**Background**

Primary-school children carry their own drink all day, swing the bottle by its handle and drop it into a bag beside their books. Parents want a cool drink at lunch and no wet homework. We need an insulated water bottle for a child, which an adult fills and washes and the child opens alone.

**Goals**

- Hold at least 450 ml to the brim.
- Keep a drink filled at 5 °C below 15 °C for five hours in a 25 °C room.
- Let the child drink with the bottle upright, leaving no more than 30 ml behind.
- Open with one hand, by a thumb push of no more than 10 N anywhere a thumb would naturally press. The cover then moves clear by itself and stays clear.
- When shut, keep the mouthpiece clean and let nothing out in any position.

**Constraints**

- Fit a bag pocket 90 mm wide and 90 mm deep, and stand no more than 260 mm high with its handle.
- Weigh no more than 400 g empty.
- The filling mouth is at least 45 mm clear, for ice and a brush.
- The handle holds an upward pull of 80 N with the bottle shut.
- Survive a 0.9 m drop when full.
- Drinks are cold or lukewarm, but washing water reaches 85 °C.
- Surfaces that touch the drink suit food contact. No part that can be pulled off by hand may fit the 31.7 mm small-parts cylinder.
- Volume is 100,000 a year. The maker draws sheet steel and moulds plastics and rubber. It has no hydroforming press and no unscrewing mould cores.

# The design

**Cool until lunch, inside a bag pocket**

The temperature goal and the pocket pull against each other, so I start there. With foam, a vessel of 30 mm radius and 165 mm depth holds 466 ml and leaves 15 mm for insulation in the full 90 mm width. Its side leaks 2π × 0.03 × 0.165 / ln(45/30) = 0.077 W/K. Add 0.01 for the lid, and 460 g of water goes from 5 °C to about 16 °C in five hours. That misses, with all the width used up.

A vacuum between two steel walls needs only 2 mm. Heat then travels mainly along the inner neck: 0.015 W/mm K × 66 mm² / 27 mm = 0.037 W/K. With 0.01 for the lid and 0.005 for radiation, the drink reaches about 13 °C. I take the vacuum.

The outer wall is 0.5 mm 304 steel, 74 mm across at the foot and 69 at the shoulder. The air presses on it with 0.1 MPa. The usual buckling formula, 0.92E(t/R)^2.5/(L/R), gives about 1 MPa over its 136 mm length. The liner is 0.4 mm, copper plated outside against radiation, and touches the shell only at the mouth. Its bore there is 52 mm. The vessel holds about 515 ml to the brim; filled to the foot of the neck, it holds the nominal 460 ml.

**A cover that also carries the bottle**

Drinking upright means a straw. A fold-down mouthpiece would close it, but the child would handle the part that goes in the mouth, and the air vent would need a closure of its own. A hinged dome covers the mouthpiece and shuts both passages in one movement.

The handle could be a bail on the lid's sides, which would keep the load off the latch. But a bail standing over the dome blocks its swing and has to be folded away first, with the other hand. So I put a silicone ring on the dome's crown and accept that hinge and latch carry the bottle.

I size this path for 90 N. The ring pulls on the axis, the hinge is 31 mm behind it and the hook 37 mm in front. The hook therefore takes 90 × 31/68 = 41 N and the hinge 49 N, before the push of the squeezed seals. A plain snap fit would have to hold 41 N and yet yield to a 10 N thumb. I use a rocking acetal button instead. Its square hook sits almost straight above its pivot, so a pull has little leverage to turn it.

The hook overlaps the dome's catch by 1.4 mm over a width of 6 mm, which gives about 5 MPa. The pull also draws the dome's front wall inward, which would slide the catch out from under the hook. A backstop on the lid, 12 mm wide and 3.4 mm high, stops the wall after about 0.35 mm. About 1 mm of hook remains.

**Thumb, spout and vent**

The thumb pad is 13 mm below the pivot and the hook 7 mm above it. The hook is clear after 2.6 mm at the pad, and the button stops at 3.6 mm. The button spring gives about 1.5 N/mm × 3.2 mm × 6.5 mm = 31 N mm; with hook friction I estimate 56 N mm, or 56/13 = 4 N at the pad. The pad lies 0.6 mm below its surround, so a flat surface in the bag can't press it.

Uncovered, the button would need 56/5 = 11 N at its middle and 56/2.5 = 22 N halfway from there to the pivot, against the 10 N allowed. So a bridge welded across the surround hides it down to 7 mm below the pivot, where the push is 56/7 = 8 N. The button's top swings 1.2 mm out past the surround, and the bridge leaves it 1.8 mm.

Below the bridge the opening is 14.6 mm wide and 13.8 mm high. The thumb goes 3.2 mm deep to free the hook, and at that depth even a thumb 17 mm wide is only 13 mm across. The button's lower end swings in by 5.6 mm, so its back stands 5.9 mm off the lid. That gives the hook an arm of 2.7 mm and about 41 × 2.7/5.3 = 21 MPa at its root, which acetal carries, as it yields at about 65 MPa.

A torsion spring round the hinge pin gives about 16 N mm when shut, against roughly 5 N mm from the weight of dome and ring. The dome swings 180° and lands flat on the lid's wall, with 20° of wind left to hold it there.

Spout, vent and a 42 mm web are one silicone moulding, pushed up through the 2.3 mm deck. The web stays beneath, too wide to pull through and too wide for the small-parts cylinder. The passage is 5.5 mm. Air enters through a slit duckbill, which water pushes shut. When the dome closes, a collar presses 1.4 mm into the spout's tip and a pointed rod plugs the vent. The straw's foot is cut at 30° so that it can't seal on the floor, and hangs nearly 3 mm above it.

The lid screws onto a round bead rolled in the neck, 62.6 mm over the crest with a pitch of 4 mm. It squeezes a 3 mm gasket by 0.6 mm, or 20%.

**What the processes ask for**

Without hydroforming, shell and liner are deep drawn neck first, in stages with anneals. Both therefore widen steadily from the neck down. Their bottoms are drawn separately, and each telescopes with its tube to centre it for the laser weld. The base cover is blanked.

Lid, bridge and straw are PP, and the dome is clear copolyester, chosen for toughness in a drop. Lid, dome and button are injection moulded with slides or side pins, the bridge in a plain mould, and the long walls of lid and dome carry draft. With no unscrewing cores, the lid's bore is moulded plain and the thread cut on a lathe. It runs out into a 4 mm relief where the tool can stop. At 0.2 minutes each, that is about 330 hours a year.

Ring, gasket and spout are compression moulded, and the straw is extruded and cut. Both pins are 304 wire, cold headed and knurled at one end. The springs are made from 0.5 mm stainless wire. I buy the getter, a cup 8 × 2 mm, and the braze preform that closes the evacuation hole.

**Putting it together**

The liner bottom is welded on and the liner plated. The liner goes up through the shell's open foot and is welded at the mouth. The outer bottom follows, with the getter already spot welded to it. The furnace evacuates the gap and melts the plug into its hole. The base cover goes on, the seams are dressed, and the body is painted. Its printed warning isn't in the model yet.

On the lid, the spout is pulled in from below and the hinge spring pinched into its pocket. The dome, with its ring fitted, is offered up open and pinned; shutting it winds the spring. Button spring, button and pin follow. The bridge is welded on by ultrasound, then gasket and straw go in.

**Against the brief**

- Capacity: met, about 515 ml against 450.
- Cold: to be tested; the sum gives about 13 °C.
- Drinking upright: met by calculation. Air enters at the high side of the slanted foot with about 20 ml left, where 30 may stay.
- Thumb push: met by calculation. I estimate 4 N at the pad's centre and 8 N at the bridge's edge, the nearest to the pivot that a thumb can press. The raised pad shows where to press, and the button is white where lid and bridge are blue. Whether a child's one hand can grip the 69 mm shoulder and reach the pad needs a trial.
- Cover clears itself: met by calculation, with about three times the weight's moment at the shut end, where the weight pulls hardest, and preload left at the open end.
- Clean mouthpiece: to be tested. The dome covers it, but its rim stands 0.5 mm off the deck; if dust or dirty water gets in there, the rim needs a seal.
- Leaks: to be tested. Play and flex use up part of the squeeze on both seals.
- Pocket and height: met, 74 wide, 83.4 deep over the bridge, and 236 high, within 90, 90 and 260 mm.
- Mass: met, about 344 g of the 400 allowed.
- Mouth: met, 52 mm for the 45 asked.
- Handle pull: to be tested. The hook's stresses at 90 N are modest; those in hinge, crown and ring are still to be worked out, and a pull test on samples must confirm how far the dome flexes, and that the ring's soft flange stays beneath the crown.
- Drop and 85 °C washing: to be tested.
- Food contact: to be tested on the chosen grades.
- Small parts: met by size for spout (42 mm), gasket (57), ring (36) and straw (160 long), as the cylinder is 31.7 mm wide and at most 57 deep. The bridge would fit the cylinder, so its weld has to hold. Two lands 1 mm wide and 15 mm long give 2 × 15 × 5 = 150 N at a cautious 5 MPa; a pull test must confirm it.
- Volume: the lathe step takes about 330 hours for 100,000 lids. The hours on presses, moulds and furnace must be worked out with the maker.

Three weak spots remain. The hinge spring works at 32M/πd³ ≈ 1,290 MPa when shut, or about 1,410 on the inside of the coil's curve, with little in reserve, so its life needs a test; more coils in a wider pocket would ease it. The shut dome closes both passages, so a hot drink could squirt on opening; the body's artwork must still be drawn, with a warning that says cold or lukewarm drinks only. The duckbill's air flow also needs a sample.

design.py (build123d, millimetres) builds the pieces and their assembly, and ends with product, the parts list, where each made piece names the folder of its shop programs. Its other words: bodies: what moves as one, the first standing still; joins: how the copies of a body hold; joints: a tree, each at 0 in the pose drawn; after: joints that move first; holds_by: the pair that keeps a setting, or hand, or load; stops: copies that meet at the end of a range; springs: their two ends; order: each copy with the way it comes from, and how far; show: about six seconds of the product at work; comes_out: pulls right out; yearly: how many are made in a year; spec: the ratings, loads, sizes and flows of such a product; turn: leaves its place by turning; lead: screwed in along its way.

FILE: design.py
"""Child's 460 ml vacuum bottle with a flip dome, straw and carry ring."""
from functools import cache
from math import cos, radians, sin, tan

from build123d import *


DRAFT, PLAY = 1, 0.3

# Steel body; z from the floor
BODY_R, SHOULDER_R, SHOULDER_Z, FOOT_FILLET, BELLY_Z, BELLY_FILLET = 37, 34.5, 146, 8, 72, 3000
SHELL_T, LINER_T, GAP = 0.5, 0.4, 2  # walls and least vacuum gap
SEAM_Z, LINER_SEAM_Z, LAP = 10, 19, 2.5  # each bottom is stepped and telescopes with its tube, which centres it for the weld
FLOOR_Z, FLOOR_DISH = 8, 120  # the inner floor, dished against the vacuum beneath it
NECK_R, MOUTH_R = 30, 26
RECESS_R, RECESS_Z, DIMPLE_R, DIMPLE_Z, EVAC_D = 17, 3, 4, 5, 2  # underside
COVER_D, COVER_T, GETTER_D, GETTER_H, GETTER_X = 32, 0.4, 8, 2, 12
PITCH, TURNS, THREAD_Z, THREAD_H, NECK_BEAD = 4, 2.2, 152, 1.3, 1.4  # the maker's own thread, a round bead on the neck

# Lid; from here on, z from the top of its deck
DECK_Z, LID_R, LID_H, BEAD_R, BEAD_FILLET = 175.5, 33.4, 28.8, 34.5, 2.2
LIP_R, LIP_H = 29.7, 1.8
LIP_CONE_R, LIP_CONE_Y = 32.6, 8  # a cone, set forward, on which the lip runs out toward the hinge
BACKSTOP_W, BACKSTOP_H = 12, 3.4  # the lip's taller stretch behind the catch
DECK_T, BORE_R, SPIGOT_R, SPIGOT_H = 2.3, 30.1, 24, 6
ROOT_R, ROOT_W, FLANK, GROOVE_RISE = NECK_R + THREAD_H + 0.25, 1.6, 30, 0.1  # the lid's thread, and its rise over the neck's
LEAD_IN, RELIEF_Z, RELIEF_W, RELIEF_R = 3, -12, 4, ROOT_R + 0.1  # its two ends
GASKET_T, GASKET_R, SQUEEZE, GASKET_STRETCH, TAB_W, TAB_L = 3, 28.7, 0.6, 0.6, 8, 9
RIM_Z = DECK_Z - DECK_T - GASKET_T + SQUEEZE

# Hinge
HINGE_Y, HINGE_Z, HINGE_W, HINGE_PIN_D, HINGE_KNURL_L = -31, 5, 24, 3, 4
KNUCKLE_R, KNUCKLE_W, EAR_R, BAND_R, BAND_W, BAND_LOW, HEEL_W = 5.1, 12.2, 4.5, 5.7, 5.2, -2.5, 4.6
HINGE_KNURL_UP, PIN_PLAY, POCKET_W = 0.1, 0.2, 6
OPEN, HEEL_Y, HEEL_H = 180, LID_R + HINGE_Y, 9  # the dome's swing; its heel's stop face, ahead of the pin and up from it
WIRE, COIL_R, COIL_PITCH, COILS = 0.5, 2.15, 0.54, 9  # torsion spring
FIXED_LEG, LEG_DIP, LEG_DROP, LEG_BEND, LIVE_LEG, PRELOAD = 7.1, 23, 3.5, 1, 6.2, 20  # its legs, and the degrees of wind left when open
COIL_ANGLE = COILS * 360 + 270 - LEG_DIP
COIL_L = COIL_PITCH * COIL_ANGLE / 360

# Dome and carry ring
DOME_R, DOME_H, DOME_T, SIDE_R, CROWN_R = 32, 24.2, 2, 20, 45
WALL_Y, WALL_Z, RIB_T, RIB_W, ROD_X, ROD_D = 6.5, 8, 1.1, 16, 10.5, 2.6
RIM_GAP, RIB_Y, GUSSET_X = 0.5, 8, (1.6, 7.2)  # the rim's gap lets the dome be pressed past the latch
RING_W, RING_H, RING_D, RING_Z, STEM_W, STEM_FILLET = 36.2, 32.6, 4.8, 43.8, 10.6, 5.5
FLANGE_W, FLANGE_DEPTH, FLANGE_Z = 23, 10, 16.5

# Drinking parts
SPOUT_Y, SPOUT_W, SPOUT_DEPTH, SPOUT_H = 13.5, 14.6, 10.6, 16
TEAT_D, TEAT_H = 8.5, 5  # the spout's thin tip, which takes the squeeze
VENT_H, VENT_R, VENT_FOOT_R = 6.5, 2.3, 3.3
WAIST_W, WAIST_DEPTH, SPOUT_BORE, SOCKET_L, WEB_D, WEB_T = 13, 9, 5.5, 9, 42, 2
VENT_HOLE, VENT_MOUTH, VENT_BORE, BILL_L, BILL_T, SLIT_L, SLIT_W = 5.6, 2, 3, 5, 0.5, 2.8, 0.05
STRETCH, SPOUT_GRIP = 0.2, 0.3  # grip a side of vent and ring, and of the spout on deck and straw
SPOUT_SQUEEZE, VENT_SQUEEZE, CONE_H = 1.4, 0.8, 1.5  # how far the shut dome presses into them; the point of the vent's rod
STRAW_D, STRAW_T, STRAW_SLANT, STRAW_CLEAR = 7.5, 1, 30, 3.2
SOCKET_Z = -DECK_T - WEB_T
STRAW_L = DECK_Z + SOCKET_Z - FLOOR_Z - LINER_T - STRAW_CLEAR - STRAW_D / 2 * tan(radians(STRAW_SLANT))

# Latch, at the front
PIVOT_Y, PIVOT_Z, SEAT_Y, SURROUND_W, SURROUND_Y, GUARD_H, GUARD_Y = 36.8, -3.5, 33.8, 20, 43, 6, 36
BUTTON_W, BUTTON_H, BUTTON_LOW, BACK, FACE, PRESS = 14, 30, -20, 2.9, 5.1, 16  # from the pivot
PAD_Z, PAD_D, PAD_H = -13, 9, 0.5  # thumb pad
BRIDGE_LOW, BRIDGE_T, BRIDGE_GAP = -7, 1.6, 1.8  # its lower edge from the pivot, and the room under it for the button's top
HOOK_Z, HOOK_TIP, HOOK_W, CATCH_TIP, CATCH_W = 7, -0.5, 6, 0.9, 8  # from the pivot
LUG_R, LUG_T, BUTTON_PIN_D, BUTTON_PIN_L, BUTTON_KNURL_L, BUTTON_KNURL_UP = 2.2, 2.2, 2, 19, 2.2, 0.2
SPRING_Z, SPRING_D, SPRING_COILS, SPRING_FREE, SPRING_SINK = -6.5, 5, 4, 10.2, 1.2
SPRING_L = PIVOT_Y + BACK - SEAT_Y + 2 * SPRING_SINK

# Outer faces of the four steel pieces: (r, z, fillet)
SOCKET_R, LINER_NECK_R, COLLAR_R = BODY_R - SHELL_T - GAP, MOUTH_R + LINER_T, MOUTH_R + LINER_T + SHELL_T
LINER_R = SOCKET_R - LINER_T
SHELL = [(BODY_R, SEAM_Z), (BODY_R, BELLY_Z, BELLY_FILLET), (SHOULDER_R, SHOULDER_Z, 2.2), (NECK_R, SHOULDER_Z, 1.2),
         (NECK_R, RIM_Z - 6.5, 2), (COLLAR_R, RIM_Z - 3, 1.5), (COLLAR_R, RIM_Z)]
OUTER_BOTTOM = [(0, DIMPLE_Z), (DIMPLE_R, DIMPLE_Z, 1.5), (DIMPLE_R + 3, RECESS_Z, 2), (RECESS_R, RECESS_Z, 2),
                (RECESS_R + 9, 0, 2.5), (BODY_R, 0, FOOT_FILLET), (BODY_R, SEAM_Z + LAP)]
PILOT = [(BODY_R, SEAM_Z - 0.7, 1), (BODY_R - SHELL_T, SEAM_Z - 0.1, 0.5), (BODY_R - SHELL_T, SEAM_Z + LAP - 0.15)]
LINER = [(LINER_R, LINER_SEAM_Z), (LINER_R, BELLY_Z + 12, BELLY_FILLET), (SHOULDER_R - SHELL_T - GAP + 0.1, SHOULDER_Z - 6, 4),
         (LINER_NECK_R, SHOULDER_Z - 2.5, 3), (LINER_NECK_R, RIM_Z)]
LINER_BOTTOM = [(0, FLOOR_Z), (15, FLOOR_Z, FLOOR_DISH), (LINER_R, FLOOR_Z + 3.5, 6), (LINER_R, LINER_SEAM_Z - 1.4, 1.2),
                (SOCKET_R, LINER_SEAM_Z - 0.3, 1.2), (SOCKET_R, LINER_SEAM_Z + LAP)]

HINGE = Plane.YZ.shift_origin((0, HINGE_Y, HINGE_Z))
VENT = Pos(-ROD_X, WALL_Y)
UP = (Align.CENTER, Align.CENTER, Align.MIN)


def turned(*corners):
    """A solid about Z from the corners (r, z) or (r, z, fillet) of its half section."""
    with BuildPart() as part:
        with BuildSketch(Plane.XZ) as half:
            Polygon(*[c[:2] for c in corners])
            for r, z, radius in (c for c in corners if len(c) == 3):
                fillet(half.vertices().sort_by_distance((r, z))[0], radius)
        revolve(axis=Axis.Z)
    return part.part


def drawn(thickness, *corners):
    """A sheet shell about Z from the corners of its outer face, listed from the foot up."""
    with BuildPart() as part:
        with BuildSketch(Plane.XZ):
            with BuildLine():
                FilletPolyline(*[c[:2] for c in corners], radius=[c[2] for c in corners[1:-1]])
                offset(amount=thickness, side=Side.LEFT)
            make_face()
        revolve(axis=Axis.Z)
    return part.part


def disc(diameter, thickness):
    with BuildPart() as part:
        Cylinder(diameter / 2, thickness, align=UP)
    return part.part


def neck_thread(bead):
    """A round right-hand thread that sinks into the neck over a tenth of a turn at each end."""
    steps = round(TURNS * 30)
    ease = [max(0, 1 - min(k, steps - k) / 3) ** 2 for k in range(steps + 1)]
    radius = NECK_R + THREAD_H - NECK_BEAD
    with BuildPart() as part:
        with BuildLine() as path:
            Spline([Vector(radius - 1.6 * e, 0, THREAD_Z + PITCH * k / 30).rotate(Axis.Z, 12 * k) for k, e in enumerate(ease)])
        with BuildSketch(Plane(path.line @ 0, z_dir=path.line % 0)):
            Circle(bead)
        sweep()
    return part.part


def drafted(profile, width, angle=DRAFT):
    """A profile in the hinge's plane, made solid between two drafted sides that are width apart at the deck."""
    with BuildPart() as part:
        with BuildSketch(HINGE):
            add(profile)
        extrude(amount=width, both=True)
        with BuildSketch(Plane.XZ):
            Polygon(*[(side * (width / 2 - z * tan(radians(angle))), z) for side, z in ((1, -2), (1, 18), (-1, 18), (-1, -2))])
        extrude(amount=50, both=True, mode=Mode.INTERSECT)
    return part.part


def make_shell(threaded=True):
    with BuildPart() as shell:
        add(drawn(SHELL_T, *SHELL))
        if threaded:  # rolled out of the neck's wall
            add(neck_thread(NECK_BEAD) - disc(2 * NECK_R - SHELL_T, RIM_Z))
            add(neck_thread(NECK_BEAD - SHELL_T), mode=Mode.SUBTRACT)
    return shell.part


def make_outer_bottom(stepped=True):
    # the weld fills the groove at the step and is dressed flush; its bead is left off
    with BuildPart() as bottom:
        add(drawn(SHELL_T, *(OUTER_BOTTOM[:-1] + PILOT if stepped else OUTER_BOTTOM)))
        Cylinder(EVAC_D / 2, SEAM_Z, align=UP, mode=Mode.SUBTRACT)  # evacuation hole
    return bottom.part


def make_liner():
    return drawn(LINER_T, *LINER)


def make_liner_bottom():
    return drawn(LINER_T, *LINER_BOTTOM)


def make_getter():
    return disc(GETTER_D, GETTER_H)


def make_vacuum_plug():
    # the braze as it freezes in the dimple and its hole
    return turned((0, -1), (3, -1, 0.8), (3, 0), (EVAC_D / 2, 0), (EVAC_D / 2, SHELL_T), (0, SHELL_T))


def make_base_cover():
    return disc(COVER_D, COVER_T)


def knuckle():
    """Two cheeks that carry the pin, and a back that hides the spring between them."""
    back = COIL_R + WIRE + 0.1
    with BuildSketch() as barrel:
        Circle(KNUCKLE_R)
    with BuildSketch() as foot:
        Polygon(Vector(KNUCKLE_R, 0).rotate(Axis.Z, 2), (-HEEL_Y - 1, 0), (-HEEL_Y - 1, -HINGE_Z - 1.7), (KNUCKLE_R + 0.2, -HINGE_Z - 1.7))
    with BuildSketch() as pocket:  # the spring's pocket, open to the top and front
        Polygon((-back, -back + 0.4), (2, -HINGE_Z), (8, -HINGE_Z), (8, 7), (-7, 7), (-7, LEG_DROP), (-back - 0.1, LEG_DROP + 0.3))
    with BuildPart() as part:
        add(drafted(foot.sketch, KNUCKLE_W))
        Cylinder(LID_R, LID_H, mode=Mode.INTERSECT)  # flush with the lid's wall
        add(drafted(barrel.sketch, KNUCKLE_W))
        with BuildSketch(HINGE):  # raised band
            Circle(BAND_R)
            Polygon((0, BAND_LOW), (0, BAND_R), (-BAND_R - 1, BAND_R), (-BAND_R - 1, BAND_LOW + 0.3), mode=Mode.INTERSECT)
        extrude(amount=BAND_W / 2, both=True)
        add(drafted(pocket.sketch, POCKET_W, -DRAFT), mode=Mode.SUBTRACT)
        with BuildSketch(HINGE):
            Circle((HINGE_PIN_D + PIN_PLAY) / 2)
        extrude(amount=KNUCKLE_W, both=True, mode=Mode.SUBTRACT)
    return part.part


def surround():
    # the U that carries the button and stands proud of it as a guard; the pin's hole is blind
    centre = (0, PIVOT_Z + BUTTON_LOW + BUTTON_W / 2 - 0.5 + BUTTON_H)
    seat = Plane.XZ.offset(-SEAT_Y)
    with BuildPart() as part:
        with BuildSketch(seat.offset(SEAT_Y - BORE_R + 1)):
            with Locations(centre):
                SlotCenterToCenter(2 * BUTTON_H, SURROUND_W, rotation=90)
            split(bisect_by=Plane.XZ.offset(-GUARD_H))
        extrude(amount=BORE_R - 1 - SURROUND_Y)
        with BuildSketch(seat):
            with Locations(centre):
                SlotCenterToCenter(2 * BUTTON_H, BUTTON_W + 2 * PLAY, rotation=90)
        extrude(amount=SEAT_Y - SURROUND_Y, mode=Mode.SUBTRACT)
        draft([f for f in part.faces() if abs(f.normal_at().Y) < 0.5], seat.reverse(), DRAFT)
        with BuildSketch(Plane.YZ):  # above the deck only the two cheeks stand
            Polygon((0, -0.2), (SEAT_Y + 0.05, -0.2), (GUARD_Y, GUARD_H + 1), (0, GUARD_H + 1))
        extrude(amount=SURROUND_W, both=True, mode=Mode.SUBTRACT)
        fillet(part.edges().group_by(Axis.Y)[-1], 0.7)
        with BuildSketch(Plane.YZ.offset(BUTTON_PIN_L + 0.1 - SURROUND_W / 2)):
            with Locations((PIVOT_Y, PIVOT_Z)):
                Circle(BUTTON_PIN_D / 2)
        extrude(amount=-SURROUND_W, mode=Mode.SUBTRACT)
    return part.part


def lip():
    """Centres the dome: its outside is a lead-in, and its ends turn inward as they sink."""
    with BuildPart() as part:
        add(turned((LIP_R - 2.1, -1), (LIP_R, -1), (LIP_R - 0.05, 0.6, 0.5), (LIP_R - 1.4, LIP_H), (LIP_R - 1.9, LIP_H)))
        with Locations((0, LIP_CONE_Y, -1)):
            Cone(LIP_CONE_R, LIP_CONE_R - 4, 4, align=UP, mode=Mode.INTERSECT)
    return part.part


def backstop():
    # its straight face backs the dome's wall, so that a pull on the ring can't draw the catch in from under the hook
    with BuildPart() as part:
        add(turned((LIP_R - 2.6, -1), (LIP_R, -1), (LIP_R - 0.1, BACKSTOP_H - 1.2, 0.5), (LIP_R - 1.4, BACKSTOP_H), (LIP_R - 2.4, BACKSTOP_H)))
        with BuildSketch(Plane.XZ):
            Trapezoid(BACKSTOP_W, BACKSTOP_H + 1, 75, align=UP[1:])
        extrude(amount=-LID_R, mode=Mode.INTERSECT)
    return part.part


def lid_thread():
    """The groove and its relief. Its flanks are flat, so the lid hardly lifts when it grows in the heat."""
    # cut in the moulded bore, where a shop with an unscrewing core would mould it
    z, half = THREAD_Z + GROOVE_RISE - DECK_Z - 2 * PITCH, ROOT_W / 2 + (ROOT_R - NECK_R) * tan(radians(FLANK))
    with BuildPart() as groove:
        with BuildSketch(Plane.XZ):
            Polygon((ROOT_R, z - ROOT_W / 2), (ROOT_R, z + ROOT_W / 2), (NECK_R, z + half), (NECK_R, z - half))
        sweep(path=Edge.make_helix(PITCH, RELIEF_Z - z, ROOT_R, center=(0, 0, z)), is_frenet=True)
        with Locations((0, 0, RELIEF_Z)):
            Cylinder(RELIEF_R, RELIEF_W)
    return groove.part


def make_lid(threaded=True):
    bead_r, bead_z, spigot_z = BEAD_R - BEAD_FILLET, BEAD_FILLET - LID_H, -DECK_T - SPIGOT_H
    with BuildPart() as lid:
        add(turned((0, 0), (LID_R, 0, 1.5), (LID_R + 0.3, bead_z), (bead_r, bead_z), (bead_r, -LID_H), (0, -LID_H)))
        with Locations((0, 0, bead_z)):
            Torus(bead_r, BEAD_FILLET)
        add([lip(), backstop(), knuckle(), surround()])
        # inside: a spigot for the gasket, and the bore with its lead-in
        add(turned((0, -DECK_T), (SPIGOT_R - 1.6, -DECK_T, 0.6), (SPIGOT_R - 1.4, spigot_z), (SPIGOT_R - 0.4, spigot_z),
                   (SPIGOT_R - 0.08, spigot_z + 0.6), (SPIGOT_R, -DECK_T), (BORE_R, -DECK_T, 0.8), (BORE_R + 0.22, LEAD_IN - LID_H),
                   (ROOT_R + 0.1, LEAD_IN - 1 - LID_H), (ROOT_R + 0.3, -LID_H), (0, -LID_H)), mode=Mode.SUBTRACT)
        if threaded:
            add(lid_thread(), mode=Mode.SUBTRACT)
        with BuildSketch(Plane.XZ.offset(-SEAT_Y)):  # seat of the button spring
            with Locations((0, PIVOT_Z + SPRING_Z)):
                Circle(SPRING_D / 2 + PLAY)
        extrude(amount=SPRING_SINK, mode=Mode.SUBTRACT)
        with BuildSketch():  # holes for spout and vent
            with Locations((0, SPOUT_Y)):
                SlotOverall(WAIST_W, WAIST_DEPTH)
            with Locations((-ROD_X, WALL_Y)):
                Circle(VENT_HOLE / 2)
        extrude(amount=-DECK_T, mode=Mode.SUBTRACT)
    return lid.part


def make_gasket():
    # origin on its seat in the lid; the skirt grips the spigot and leads into the mouth, and a tab pulls it off to wash
    bore, end = SPIGOT_R - GASKET_STRETCH, 0.8 - SPIGOT_H
    with BuildPart() as tab:
        add(turned((bore, end), (bore + 1.2, end), (bore + 1.1, end - TAB_L - 1), (bore, end - TAB_L - 1)))
        with BuildSketch(Plane.XZ):
            with Locations((0, end)):
                SlotOverall(2 * TAB_L, TAB_W, rotation=90)
        extrude(amount=GASKET_R, mode=Mode.INTERSECT)
    with BuildPart() as gasket:
        add(turned((bore, 0), (GASKET_R, 0), (GASKET_R, -GASKET_T), (MOUTH_R - 0.8, -GASKET_T), (bore + 1.2, end), (bore, end)))
        add(tab.part)
    return gasket.part


@cache
def dome_form(inset=0):
    """The dome as a solid, or with inset = DOME_T the room in it."""
    with BuildPart() as form:
        with BuildSketch(Plane.XZ) as half:
            with Locations((0, DOME_H - CROWN_R)):
                Circle(CROWN_R - inset)
            Polygon((0, -5), (DOME_R - inset + 0.1, -5), (DOME_R - inset - 0.5, 30), (0, 30), mode=Mode.INTERSECT)
            fillet(half.vertices().sort_by(Axis.Y)[-2], SIDE_R - inset)
            split(bisect_by=Plane.XZ.offset(-RIM_GAP), keep=Keep.BOTTOM)
        revolve(axis=Axis.Z)
    return form.part


def ear():
    """The dome's right ear."""
    inner, outer = KNUCKLE_W / 2, HINGE_W / 2
    return HINGE * turned((0, inner), (EAR_R, inner), (EAR_R, outer - 0.2, 1.6), (0, outer + 0.1))


def notch():
    """The dome's gap for the knuckle; its edge lies on the lid's wall when open."""
    with BuildSketch() as side:
        Circle(BAND_R + PLAY)
        Trapezoid(2 * (BAND_R + PLAY) + 0.8, 7, 86.7, align=(Align.CENTER, Align.MAX))
        Polygon((HEEL_Y, 0), (HEEL_Y + 0.1, HEEL_H), (-BAND_R, HEEL_H), (-BAND_R, 0))
    return drafted(side.sketch, KNUCKLE_W + 2 * PLAY)


def dome_ribs():
    """All that hangs from the dome's ceiling."""
    with BuildPart() as ribs:
        with BuildSketch(Plane.XY.offset(WALL_Z)):  # splash wall
            with Locations((0, WALL_Y)):
                Rectangle(2 * ROD_X, RIB_T)
        extrude(amount=DOME_H, taper=-0.5)
        with Locations((ROD_X, WALL_Y, WALL_Z)):
            Cone(ROD_D / 2, ROD_D / 2 + 0.25, DOME_H, align=UP)
        z = VENT_H - VENT_SQUEEZE - CONE_H  # the longer rod plugs the vent, and its point finds the mouth
        add(turned((0, z), (0.3, z), (ROD_D / 2, z + CONE_H), (ROD_D / 2 + 0.2, DOME_H), (0, DOME_H)).moved(Pos(-ROD_X, WALL_Y)))
        bore, z = SPOUT_BORE / 2 + 0.2, SPOUT_H - SPOUT_SQUEEZE  # collar that shuts the spout
        add(turned((bore, z), (bore + RIB_T, z), (bore + RIB_T + 0.15, DOME_H), (bore - 0.15, DOME_H)).moved(Pos(0, SPOUT_Y)))
        with BuildSketch(HINGE):  # rib that the spring's live leg lifts
            foot = WIRE / 2 - LEG_DROP - LEG_BEND
            Polygon((RIB_Y, foot), (RIB_Y + RIB_T, foot), (RIB_Y + RIB_T + 0.2, 16), (RIB_Y - 0.2, 16))
        extrude(amount=RIB_W / 2, both=True)
        with BuildSketch(HINGE.offset(KNUCKLE_W / 2), HINGE.offset(1.6 - HINGE_W / 2)):  # webs from the ears up to the wall
            Polygon((1.5, 0), (EAR_R - 0.05, 0), (EAR_R + 0.1, 9), (1.5, 9))
        extrude(amount=(HINGE_W - KNUCKLE_W) / 2 - 1.6)
        with BuildSketch(Plane.XY.offset(HINGE_Z - 3)):  # gussets that tie ears and heel to that rib
            with Locations([(side * x, HINGE_Y + 5.8) for x in GUSSET_X for side in (-1, 1)]):
                Rectangle(RIB_T, 5.6)
        extrude(amount=DOME_H, taper=-0.5)
        add(dome_form(DOME_T / 2), mode=Mode.INTERSECT)
    return ribs.part

def make_dome():
    tip, top, root = PIVOT_Y + CATCH_TIP, PIVOT_Z + HOOK_Z - 0.05, DOME_R - 1.4
    with BuildPart() as dome:
        add(dome_form())
        with BuildSketch(Plane.XY.offset(DOME_H + 0.1)):  # rim round the ring's stem
            SlotOverall(STEM_W + 2.6, RING_D + 2.6)
        extrude(amount=-1.6, taper=-30)
        add(dome_form(DOME_T), mode=Mode.SUBTRACT)
        add([dome_ribs(), ear(), ear().mirror(Plane.YZ)])
        add(notch(), mode=Mode.SUBTRACT)
        with BuildSketch(HINGE):  # heel, which lands flat on the lid's wall
            Polygon((HEEL_Y + 0.01, BAND_R), (HEEL_Y + 1, BAND_R), (HEEL_Y + 2.6, HEEL_H + 0.2), (HEEL_Y + 0.05, HEEL_H))
        extrude(amount=HEEL_W / 2, both=True)
        with BuildSketch(Plane.YZ) as catch:  # catch, with a lead-in beneath and a round root
            Polygon((root, RIM_GAP), (tip - 1.8, RIM_GAP), (tip, top - 0.6), (tip, top), (DOME_R + 0.2, top), (root, top + 2.5))
            fillet(catch.vertices().sort_by_distance((DOME_R, top))[0], 1.5)
        extrude(amount=CATCH_W / 2, both=True)
        with BuildSketch(Plane.XY.offset(DOME_H + 1)):  # slot that grips the stem
            SlotOverall(STEM_W - 2 * STRETCH, RING_D - 2 * STRETCH)
        extrude(amount=-DOME_T - 2, mode=Mode.SUBTRACT)
        with BuildSketch(HINGE):
            Circle(HINGE_PIN_D / 2)
        extrude(amount=HINGE_W / 2 + 0.2, both=True, mode=Mode.SUBTRACT)
    return dome.part

def make_carry_ring():
    with BuildPart() as flange:  # bears on the dome's ceiling
        with BuildSketch(Plane.XY.offset(FLANGE_Z)):
            SlotOverall(FLANGE_W, FLANGE_DEPTH)
        extrude(amount=DOME_H)
        fillet(flange.edges().group_by(Axis.Z)[0], 1)
        add(dome_form(DOME_T), mode=Mode.INTERSECT)
    with BuildPart() as ring:
        with BuildSketch(Plane.XZ) as loop:
            with Locations((0, RING_Z)):
                Ellipse(RING_W / 2, RING_H / 2)
            with Locations((0, FLANGE_Z + 1)):
                Rectangle(STEM_W, RING_H / 2, align=UP[1:])
            fillet(loop.vertices().filter_by_position(Axis.Y, DOME_H, RING_Z - RING_H / 4), STEM_FILLET)
            with Locations((0, RING_Z)):
                Ellipse(RING_W / 2 - RING_D, RING_H / 2 - RING_D, mode=Mode.SUBTRACT)
        extrude(amount=RING_D / 2, both=True)
        fillet([e for e in ring.faces().filter_by(Plane.XZ).edges() if e.center().Z > FLANGE_Z + 2], RING_D / 2 - 0.15)
        add(flange.part)
    return ring.part


def make_button():
    # a rocker, with its origin on the pivot and its face toward +Y
    seat, toe_z, side = SEAT_Y - PIVOT_Y, BUTTON_LOW + 1, BUTTON_W / 2 - PLAY
    toe = (seat - toe_z * sin(radians(PRESS))) / cos(radians(PRESS))
    with BuildPart() as button:
        with BuildSketch(Plane.ZX.offset(BACK)):
            with Locations((BUTTON_LOW + BUTTON_H / 2, 0)):
                SlotOverall(BUTTON_H, BUTTON_W)
        extrude(amount=FACE - BACK)
        fillet(button.edges().group_by(Axis.Y)[-1], 1.2)
        with BuildSketch(Plane.ZX.offset(FACE)):  # the pad shows the thumb where to press
            with Locations((PAD_Z, 0)):
                Circle(PAD_D / 2)
        extrude(amount=PAD_H, taper=55)
        with BuildSketch(Plane.YZ):  # hook with its ramp; the holding face lies over the pivot, so a pull can't open it
            Polygon((HOOK_TIP, HOOK_Z), (BACK, HOOK_Z), (BACK, HOOK_Z + 2.3), (HOOK_TIP + 1.9, HOOK_Z + 2.3), (HOOK_TIP, HOOK_Z + 0.4))
        extrude(amount=HOOK_W / 2, both=True)
        with BuildSketch(Plane.YZ):  # heel and toe: the stops at rest and pressed
            Polygon((seat, 1.7), (BACK, 1.5), (BACK, 3.2), (seat, 3))
            Polygon((toe, toe_z), (BACK, toe_z - 0.1), (BACK, toe_z + 1.5), (toe, toe_z + 1.4))
        extrude(amount=2.5, both=True)
        with BuildSketch(Plane.YZ.offset(side), Plane.YZ.offset(LUG_T - side)):  # lugs
            Circle(LUG_R)
            Polygon((0, -LUG_R), (BACK, -LUG_R - 0.1), (BACK, LUG_R + 0.1), (0, LUG_R))
            Circle((BUTTON_PIN_D + PIN_PLAY) / 2, mode=Mode.SUBTRACT)
        extrude(amount=-LUG_T)
        with BuildSketch(Plane.ZX.offset(BACK)):  # spring seat
            with Locations((SPRING_Z, 0)):
                Circle(SPRING_D / 2 + PLAY)
        extrude(amount=SPRING_SINK, mode=Mode.SUBTRACT)
    return button.part


def make_bridge():
    # hides the button where a push would have too little leverage; its two feet are welded to the surround
    with BuildPart() as bridge:
        with BuildSketch(Plane.XY.offset(PIVOT_Z + BRIDGE_LOW)):
            with Locations((0, SURROUND_Y)):
                Rectangle(SURROUND_W - 0.4, BRIDGE_GAP + BRIDGE_T, align=UP[1:])
                Rectangle(BUTTON_W + 4 * PLAY, BRIDGE_GAP, align=UP[1:], mode=Mode.SUBTRACT)
        extrude(amount=GUARD_H - PIVOT_Z - BRIDGE_LOW)
        fillet(bridge.edges().group_by(Axis.Y)[-1], 1)
    return bridge.part


def mouthpiece():
    with BuildPart() as part:
        with BuildSketch():
            SlotOverall(SPOUT_W, SPOUT_DEPTH)
        extrude(amount=SPOUT_H - TEAT_H, taper=2)
        fillet(part.edges().group_by(Axis.Z)[-1], 3.5)
        add(turned((0, 0), (TEAT_D / 2 + 0.2, 0), (TEAT_D / 2, SPOUT_H, 0.4), (0, SPOUT_H)))
        with BuildSketch():  # waist in the deck and straw socket
            SlotOverall(WAIST_W + 2 * SPOUT_GRIP, WAIST_DEPTH + 2 * SPOUT_GRIP)
        extrude(amount=-DECK_T)
        end, socket = SOCKET_Z - SOCKET_L, STRAW_D / 2 - SPOUT_GRIP
        add(turned((socket, SOCKET_Z), (socket, end + 1), (socket + 0.5, end), (socket + 1.8, end), (socket + 2, SOCKET_Z)))
    return part.part.moved(Pos(0, SPOUT_Y))


def spout_bore():
    # it widens to an oval, so that the mouthpiece folds through the deck's hole
    r = SPOUT_BORE / 2
    with BuildPart() as bore:
        for z, wide in ((SOCKET_Z, r), (0, SPOUT_W / 2 - 2.3), (SPOUT_H - TEAT_H - 1, r), (SPOUT_H, r)):
            with BuildSketch(Plane((0, SPOUT_Y, z))):
                Ellipse(wide, r)
        loft(ruled=True)
    return bore.part


def bill(radius, tip, length):
    """A round stub under the web, flattened to a wedge."""
    with BuildPart() as part:
        add(disc(2 * radius, length).moved(Pos(0, 0, SOCKET_Z - length)))
        with BuildSketch(Plane.YZ):
            Polygon((radius + 0.2, SOCKET_Z), (-radius - 0.2, SOCKET_Z), (-tip / 2, SOCKET_Z - length), (tip / 2, SOCKET_Z - length))
        extrude(amount=radius + 1, both=True, mode=Mode.INTERSECT)
    return part.part


def vent_bore():
    mouth, r = VENT_MOUTH / 2, VENT_BORE / 2
    bore = turned((0, VENT_H), (mouth + 0.4, VENT_H), (mouth, VENT_H - 0.4), (mouth, VENT_H - 2), (r, 0), (r, SOCKET_Z), (0, SOCKET_Z))
    return VENT * (bore + bill(r, 0.3, BILL_L - BILL_T))


def make_spout(slit=True):
    # Mouthpiece and vent stand on one web under the deck, too large to be pulled through or swallowed
    waist = VENT_HOLE / 2 + STRETCH
    with BuildPart() as spout:
        add([disc(WEB_D, WEB_T).moved(Pos(0, 0, SOCKET_Z)), mouthpiece()])
        add(VENT * turned((0, VENT_H), (VENT_R, VENT_H, 0.6), (VENT_R + 0.2, 2, 3), (VENT_FOOT_R, 0.4), (VENT_FOOT_R, 0), (waist, 0),
                          (waist, -DECK_T), (0, -DECK_T)))
        add(VENT * bill(VENT_BORE / 2 + BILL_T + 0.1, 0.3 + 2 * BILL_T, BILL_L))  # duckbill: air in, no water out
        add([spout_bore(), vent_bore()], mode=Mode.SUBTRACT)
        if slit:  # cut with a blade; its lips touch, and are drawn just apart
            with Locations(VENT * Pos(0, 0, SOCKET_Z - BILL_L)):
                Box(SLIT_L, SLIT_W, 4 * BILL_T, mode=Mode.SUBTRACT)
    return spout.part


def make_straw():
    # origin at its top; the foot is cut on a slant so that it can't seal on the floor
    with BuildPart() as straw:
        with BuildSketch():
            Circle(STRAW_D / 2)
            Circle(STRAW_D / 2 - STRAW_T, mode=Mode.SUBTRACT)
        extrude(amount=-STRAW_L - STRAW_D)
        split(bisect_by=Plane.XY.offset(-STRAW_L).rotated((0, -STRAW_SLANT, 0)))
    return straw.part


def pin_corners(diameter, length, knurl, rise):
    """A pin along Z from its knurled end."""
    # the knurl is a plain band at the tips of its teeth
    r, big = diameter / 2, (diameter + rise) / 2
    return [(0, 0), (big - 0.2, 0), (big, 0.2), (big, knurl), (r, knurl + 0.3), (r, length - 0.4), (r - 0.3, length), (0, length)]


def make_hinge_pin():
    return turned(*pin_corners(HINGE_PIN_D, HINGE_W, HINGE_KNURL_L, HINGE_KNURL_UP))


def make_button_pin():
    return turned(*pin_corners(BUTTON_PIN_D, BUTTON_PIN_L, BUTTON_KNURL_L, BUTTON_KNURL_UP))


def spring_path():
    """The torsion spring's wire about Z with the dome shut, where it is wound tightest: live leg, coil, fixed leg."""
    coil = Helix(COIL_PITCH, COIL_L, COIL_R, lefthand=True, center=(0, 0, COIL_L), direction=(0, 0, -1)).rotate(Axis.Z, 180)
    knee = coil @ 0 + Vector(0, -LEG_DROP - LEG_BEND)  # cranked, so that it clears the knuckle's back when open
    with BuildLine() as path:
        FilletPolyline(knee + Vector(LEG_BEND + LIVE_LEG, 0), knee, coil @ 0, radius=LEG_BEND)
        add(coil)
        PolarLine(coil @ 1, FIXED_LEG, -LEG_DIP)
    return path.wire()


def make_hinge_spring():
    path = spring_path()
    with BuildPart() as spring:
        with BuildSketch(Plane(path @ 0, z_dir=path % 0)):
            Circle(WIRE / 2)
        sweep(path=path, is_frenet=True)
    return spring.part


def make_button_spring():
    # the coil's room as fitted
    with BuildPart() as spring:
        Cylinder(SPRING_D / 2, SPRING_L, align=UP)
        Cylinder(SPRING_D / 2 - WIRE, SPRING_L, align=UP, mode=Mode.SUBTRACT)
    return spring.part


DECK = Pos(0, 0, DECK_Z)
COIL = DECK * HINGE.offset(-COIL_L / 2).location

if __name__ == "__main__":
    assembly = Compound(children=[
        Location() * make_shell(),  # Shell-1
        Location() * make_outer_bottom(),  # Outer bottom-1
        Location() * make_liner(),  # Liner-1
        Location() * make_liner_bottom(),  # Liner bottom-1
        Pos(GETTER_X, 0, RECESS_Z + SHELL_T) * make_getter(),  # Getter-1
        Pos(0, 0, DIMPLE_Z) * make_vacuum_plug(),  # Vacuum plug-1
        Pos(0, 0, RECESS_Z - COVER_T) * make_base_cover(),  # Base cover-1
        DECK * make_lid(),  # Lid-1
        DECK * Pos(0, 0, -DECK_T) * make_gasket(),  # Gasket-1
        DECK * make_spout(),  # Spout-1
        DECK * Pos(0, SPOUT_Y, SOCKET_Z) * make_straw(),  # Straw-1
        DECK * make_dome(),  # Dome-1
        DECK * make_carry_ring(),  # Carry ring-1
        DECK * HINGE.offset(-HINGE_W / 2).location * make_hinge_pin(),  # Hinge pin-1
        COIL * make_hinge_spring(),  # Hinge spring-1
        DECK * Pos(0, PIVOT_Y, PIVOT_Z) * make_button(),  # Button-1
        DECK * Pos(-SURROUND_W / 2, PIVOT_Y, PIVOT_Z) * Rot(0, 90, 0) * make_button_pin(),  # Button pin-1
        DECK * Pos(0, SEAT_Y - SPRING_SINK, PIVOT_Z + SPRING_Z) * Rot(-90, 0, 0) * make_button_spring(),  # Button spring-1
        DECK * make_bridge(),  # Bridge-1
    ])

BLUE, WHITE, NAVY, STEEL, SPRING_STEEL = "#19cdfa", "#f2f4f6", "#2b2a4d", "stainless steel 304", "stainless spring steel 301"
product = {
    "name": "Child's vacuum water bottle with flip lid and straw",
    "yearly": 100000,
    "pieces": {
        # the shell's neck and the liner's mouth are masked and stay bare steel
        "Shell": {"folder": "shell", "material": STEEL, "finish": NAVY + " paint", "inside": "stainless steel"},
        "Outer bottom": {"folder": "outer_bottom", "material": STEEL, "finish": NAVY + " paint", "inside": "stainless steel"},
        "Liner": {"folder": "liner", "material": STEEL, "finish": "copper", "inside": "stainless steel"},
        "Liner bottom": {"folder": "liner_bottom", "material": STEEL, "finish": "copper", "inside": "stainless steel"},
        "Getter": {"bought": "zirconium getter in a steel cup 8 x 2", "material": STEEL, "finish": "stainless steel", "grams": 0.6},
        "Vacuum plug": {"bought": "lead-free silver braze preform 6 x 1", "material": "silver", "finish": "silver", "grams": 0.3},
        "Base cover": {"folder": "base_cover", "material": STEEL, "finish": "stainless steel"},
        "Lid": {"folder": "lid", "material": "PP", "finish": BLUE + " plastic"},
        "Bridge": {"folder": "bridge", "material": "PP", "finish": BLUE + " plastic"},
        "Gasket": {"folder": "gasket", "material": "silicone", "finish": WHITE + " rubber"},  # 30 Shore A
        "Spout": {"folder": "spout", "material": "silicone", "finish": WHITE + " rubber"},  # 50 Shore A
        "Straw": {"folder": "straw", "material": "PP", "finish": "white plastic"},
        "Dome": {"folder": "dome", "material": "copolyester", "finish": "clear #1468b4 plastic"},
        "Carry ring": {"folder": "carry_ring", "material": "silicone", "finish": BLUE + " rubber"},  # 60 Shore A
        "Hinge pin": {"folder": "hinge_pin", "material": STEEL, "finish": "stainless steel"},
        "Hinge spring": {"folder": "hinge_spring", "material": SPRING_STEEL, "finish": "stainless steel"},
        "Button": {"folder": "button", "material": "acetal (POM)", "finish": "white plastic"},
        "Button pin": {"folder": "button_pin", "material": STEEL, "finish": "stainless steel"},
        "Button spring": {"folder": "button_spring", "material": SPRING_STEEL, "finish": "stainless steel"},
    },
    "bodies": {
        "bottle": ["Shell-1", "Outer bottom-1", "Liner-1", "Liner bottom-1", "Getter-1", "Vacuum plug-1", "Base cover-1"],
        "lid": ["Lid-1", "Gasket-1", "Spout-1", "Straw-1", "Hinge spring-1", "Button pin-1", "Button spring-1", "Bridge-1"],
        "dome": ["Dome-1", "Carry ring-1", "Hinge pin-1"],
        "button": ["Button-1"],
    },
    "joins": [
        ["Liner bottom-1", "Liner-1", "weld"], ["Liner-1", "Shell-1", "weld"], ["Outer bottom-1", "Shell-1", "weld"],  # laser seams
        ["Getter-1", "Outer bottom-1", "weld"],  # spot weld
        ["Base cover-1", "Outer bottom-1", "weld"],  # laser tacks that don't go through
        ["Vacuum plug-1", "Outer bottom-1", "braze"],  # in the vacuum furnace
        ["Gasket-1", "Lid-1", "press"], ["Straw-1", "Spout-1", "press"],  # silicone stretched on by hand; both come off to wash
        ["Spout-1", "Lid-1", "snap"],  # its two waists sit in the deck like grommets
        ["Carry ring-1", "Dome-1", "snap"],  # the loop is folded and pulled through the slot as far as its flange
        ["Hinge pin-1", "Dome-1", "press"], ["Button pin-1", "Lid-1", "press"],  # knurled at one end; neither carries torque
        ["Bridge-1", "Lid-1", "weld"],  # by ultrasound, once the button is in
    ],
    "joints": [
        {"name": "unscrew", "type": "screw", "on": "bottle", "moves": "lid", "at": [0, 0, DECK_Z], "axis": [0, 0, 1], "pitch": PITCH,
         "range": [0, 1080], "comes_out": True, "holds_by": ["Gasket-1", "Shell-1"]},
        {"name": "press", "type": "hinge", "on": "lid", "moves": "button", "at": [0, PIVOT_Y, DECK_Z + PIVOT_Z], "axis": [-1, 0, 0],
         "range": [0, PRESS], "holds_by": "hand"},  # its spring returns it
        {"name": "flip", "type": "hinge", "on": "lid", "moves": "dome", "at": [0, HINGE_Y, DECK_Z + HINGE_Z], "axis": [1, 0, 0], "range": [0, OPEN],
         "after": {"press": PRESS}, "holds_by": ["Button-1", "Dome-1"]},  # latched when shut; open, its spring holds it on the stop
    ],
    "stops": [
        {"joint": "press", "at": 0, "between": ["Button-1", "Lid-1"]},
        {"joint": "press", "at": PRESS, "between": ["Button-1", "Lid-1"]},
        {"joint": "flip", "at": OPEN, "between": ["Dome-1", "Lid-1"]},
    ],
    "springs": [
        {"copy": "Button spring-1", "from": ["lid", [0, SEAT_Y - SPRING_SINK, DECK_Z + PIVOT_Z + SPRING_Z]],
         "to": ["button", [0, PIVOT_Y + BACK + SPRING_SINK, DECK_Z + PIVOT_Z + SPRING_Z]]},
        {"copy": "Hinge spring-1", "from": ["lid", list(spring_path().moved(COIL) @ 1)], "to": ["dome", list(spring_path().moved(COIL) @ 0)]},
    ],
    "order": [
        {"group": "liner", "steps": [{"put": ["Liner-1"]}, {"put": ["Liner bottom-1"], "from": [0, 0, -1], "travel": 20}]},
        {"group": "base", "steps": [{"put": ["Outer bottom-1"]}, {"put": ["Getter-1"], "from": [0, 0, 1], "travel": 15}]},
        {"put": ["Shell-1"]},
        {"put": ["@liner"], "from": [0, 0, -1], "travel": 170},
        {"put": ["@base"], "from": [0, 0, -1], "travel": 20},
        {"put": ["Vacuum plug-1"], "from": [0, 0, -1], "travel": 10},
        {"put": ["Base cover-1"], "from": [0, 0, -1], "travel": 10},
        {"group": "dome", "steps": [{"put": ["Dome-1"]}, {"put": ["Carry ring-1"], "from": [0, 0, -1], "travel": 65}]},
        {"group": "lid", "steps": [
            {"put": ["Lid-1"]},
            {"put": ["Spout-1"], "from": [0, 0, -1], "travel": 50},
            {"put": ["Hinge spring-1"], "from": [0, 0, 1], "travel": 20},  # pinched by its preload only
            # the dome is offered open and pinned so; shutting it winds the spring
            {"put": ["@dome"], "turn": {"at": [0, HINGE_Y, DECK_Z + HINGE_Z], "axis": [1, 0, 0], "angle": OPEN}, "from": [0, -1, 0], "travel": 30},
            {"put": ["Hinge pin-1"], "from": [-1, 0, 0], "travel": 50},
            {"put": ["Button spring-1"], "from": [0, 1, 0], "travel": 15},
            {"put": ["Button-1"], "from": [0, 1, 0], "travel": 15},
            {"put": ["Button pin-1"], "from": [-1, 0, 0], "travel": 50},
            {"put": ["Bridge-1"], "from": [0, 1, 0], "travel": 15},
            {"put": ["Gasket-1"], "from": [0, 0, -1], "travel": 35},
            {"put": ["Straw-1"], "from": [0, 0, -1], "travel": 35}]},
        {"put": ["@lid"], "path": [[0, 0, 3 * PITCH], [0, 0, 160]], "lead": PITCH, "at": [0, 0, 0]},
    ],
    "spec": {
        "size": [2 * BODY_R, None, DECK_Z + RING_Z + RING_H / 2], "use": "child's drinking bottle, held, wet", "drop_mm": 1000,
        "celsius": [0, 95],  # the body's heat test and a scalding wash; like all straw lids, this one is for cold and lukewarm drinks
        "loads": [{"on": "Carry ring-1", "newtons": 90, "way": [0, 0, 1], "at": [0, 0, DECK_Z + RING_Z + RING_H / 2 - RING_D]},
                  {"joint": "press", "newtons": 15}, {"joint": "flip", "newtons": 20}, {"joint": "unscrew", "newton_metres": 2},
                  {"in": "Liner-1", "bar": 1}, {"in": "Liner bottom-1", "bar": 1}],  # the air's pressure, against the vacuum
        "flows": [{"of": "water", "bar": 0.1, "in": [0, SPOUT_Y, FLOOR_Z + 10], "out": [0, SPOUT_Y, DECK_Z + SPOUT_H - 1.5],
                   "open": {"press": PRESS, "flip": OPEN}, "bore": 4},
                  {"of": "air", "in": [-ROD_X, WALL_Y, DECK_Z + VENT_H - 3], "out": [-ROD_X, WALL_Y, DECK_Z + SOCKET_Z - 1],
                   "open": {"press": PRESS, "flip": OPEN}, "bore": 1}],
    },
    "show": [
        {"move": {"press": PRESS}, "seconds": 0.6}, {"move": {"flip": OPEN}, "seconds": 1}, {"move": {"press": 0}, "seconds": 0.8},
        {"move": {"flip": 4}, "seconds": 1.2}, {"move": {"press": PRESS}, "seconds": 0.15}, {"move": {"flip": 0}, "seconds": 0.15},
        {"move": {"press": 0}, "seconds": 0.2}, {"move": {"unscrew": 720}, "seconds": 1.3}, {"move": {"unscrew": 0}, "seconds": 1.3},
    ],
}
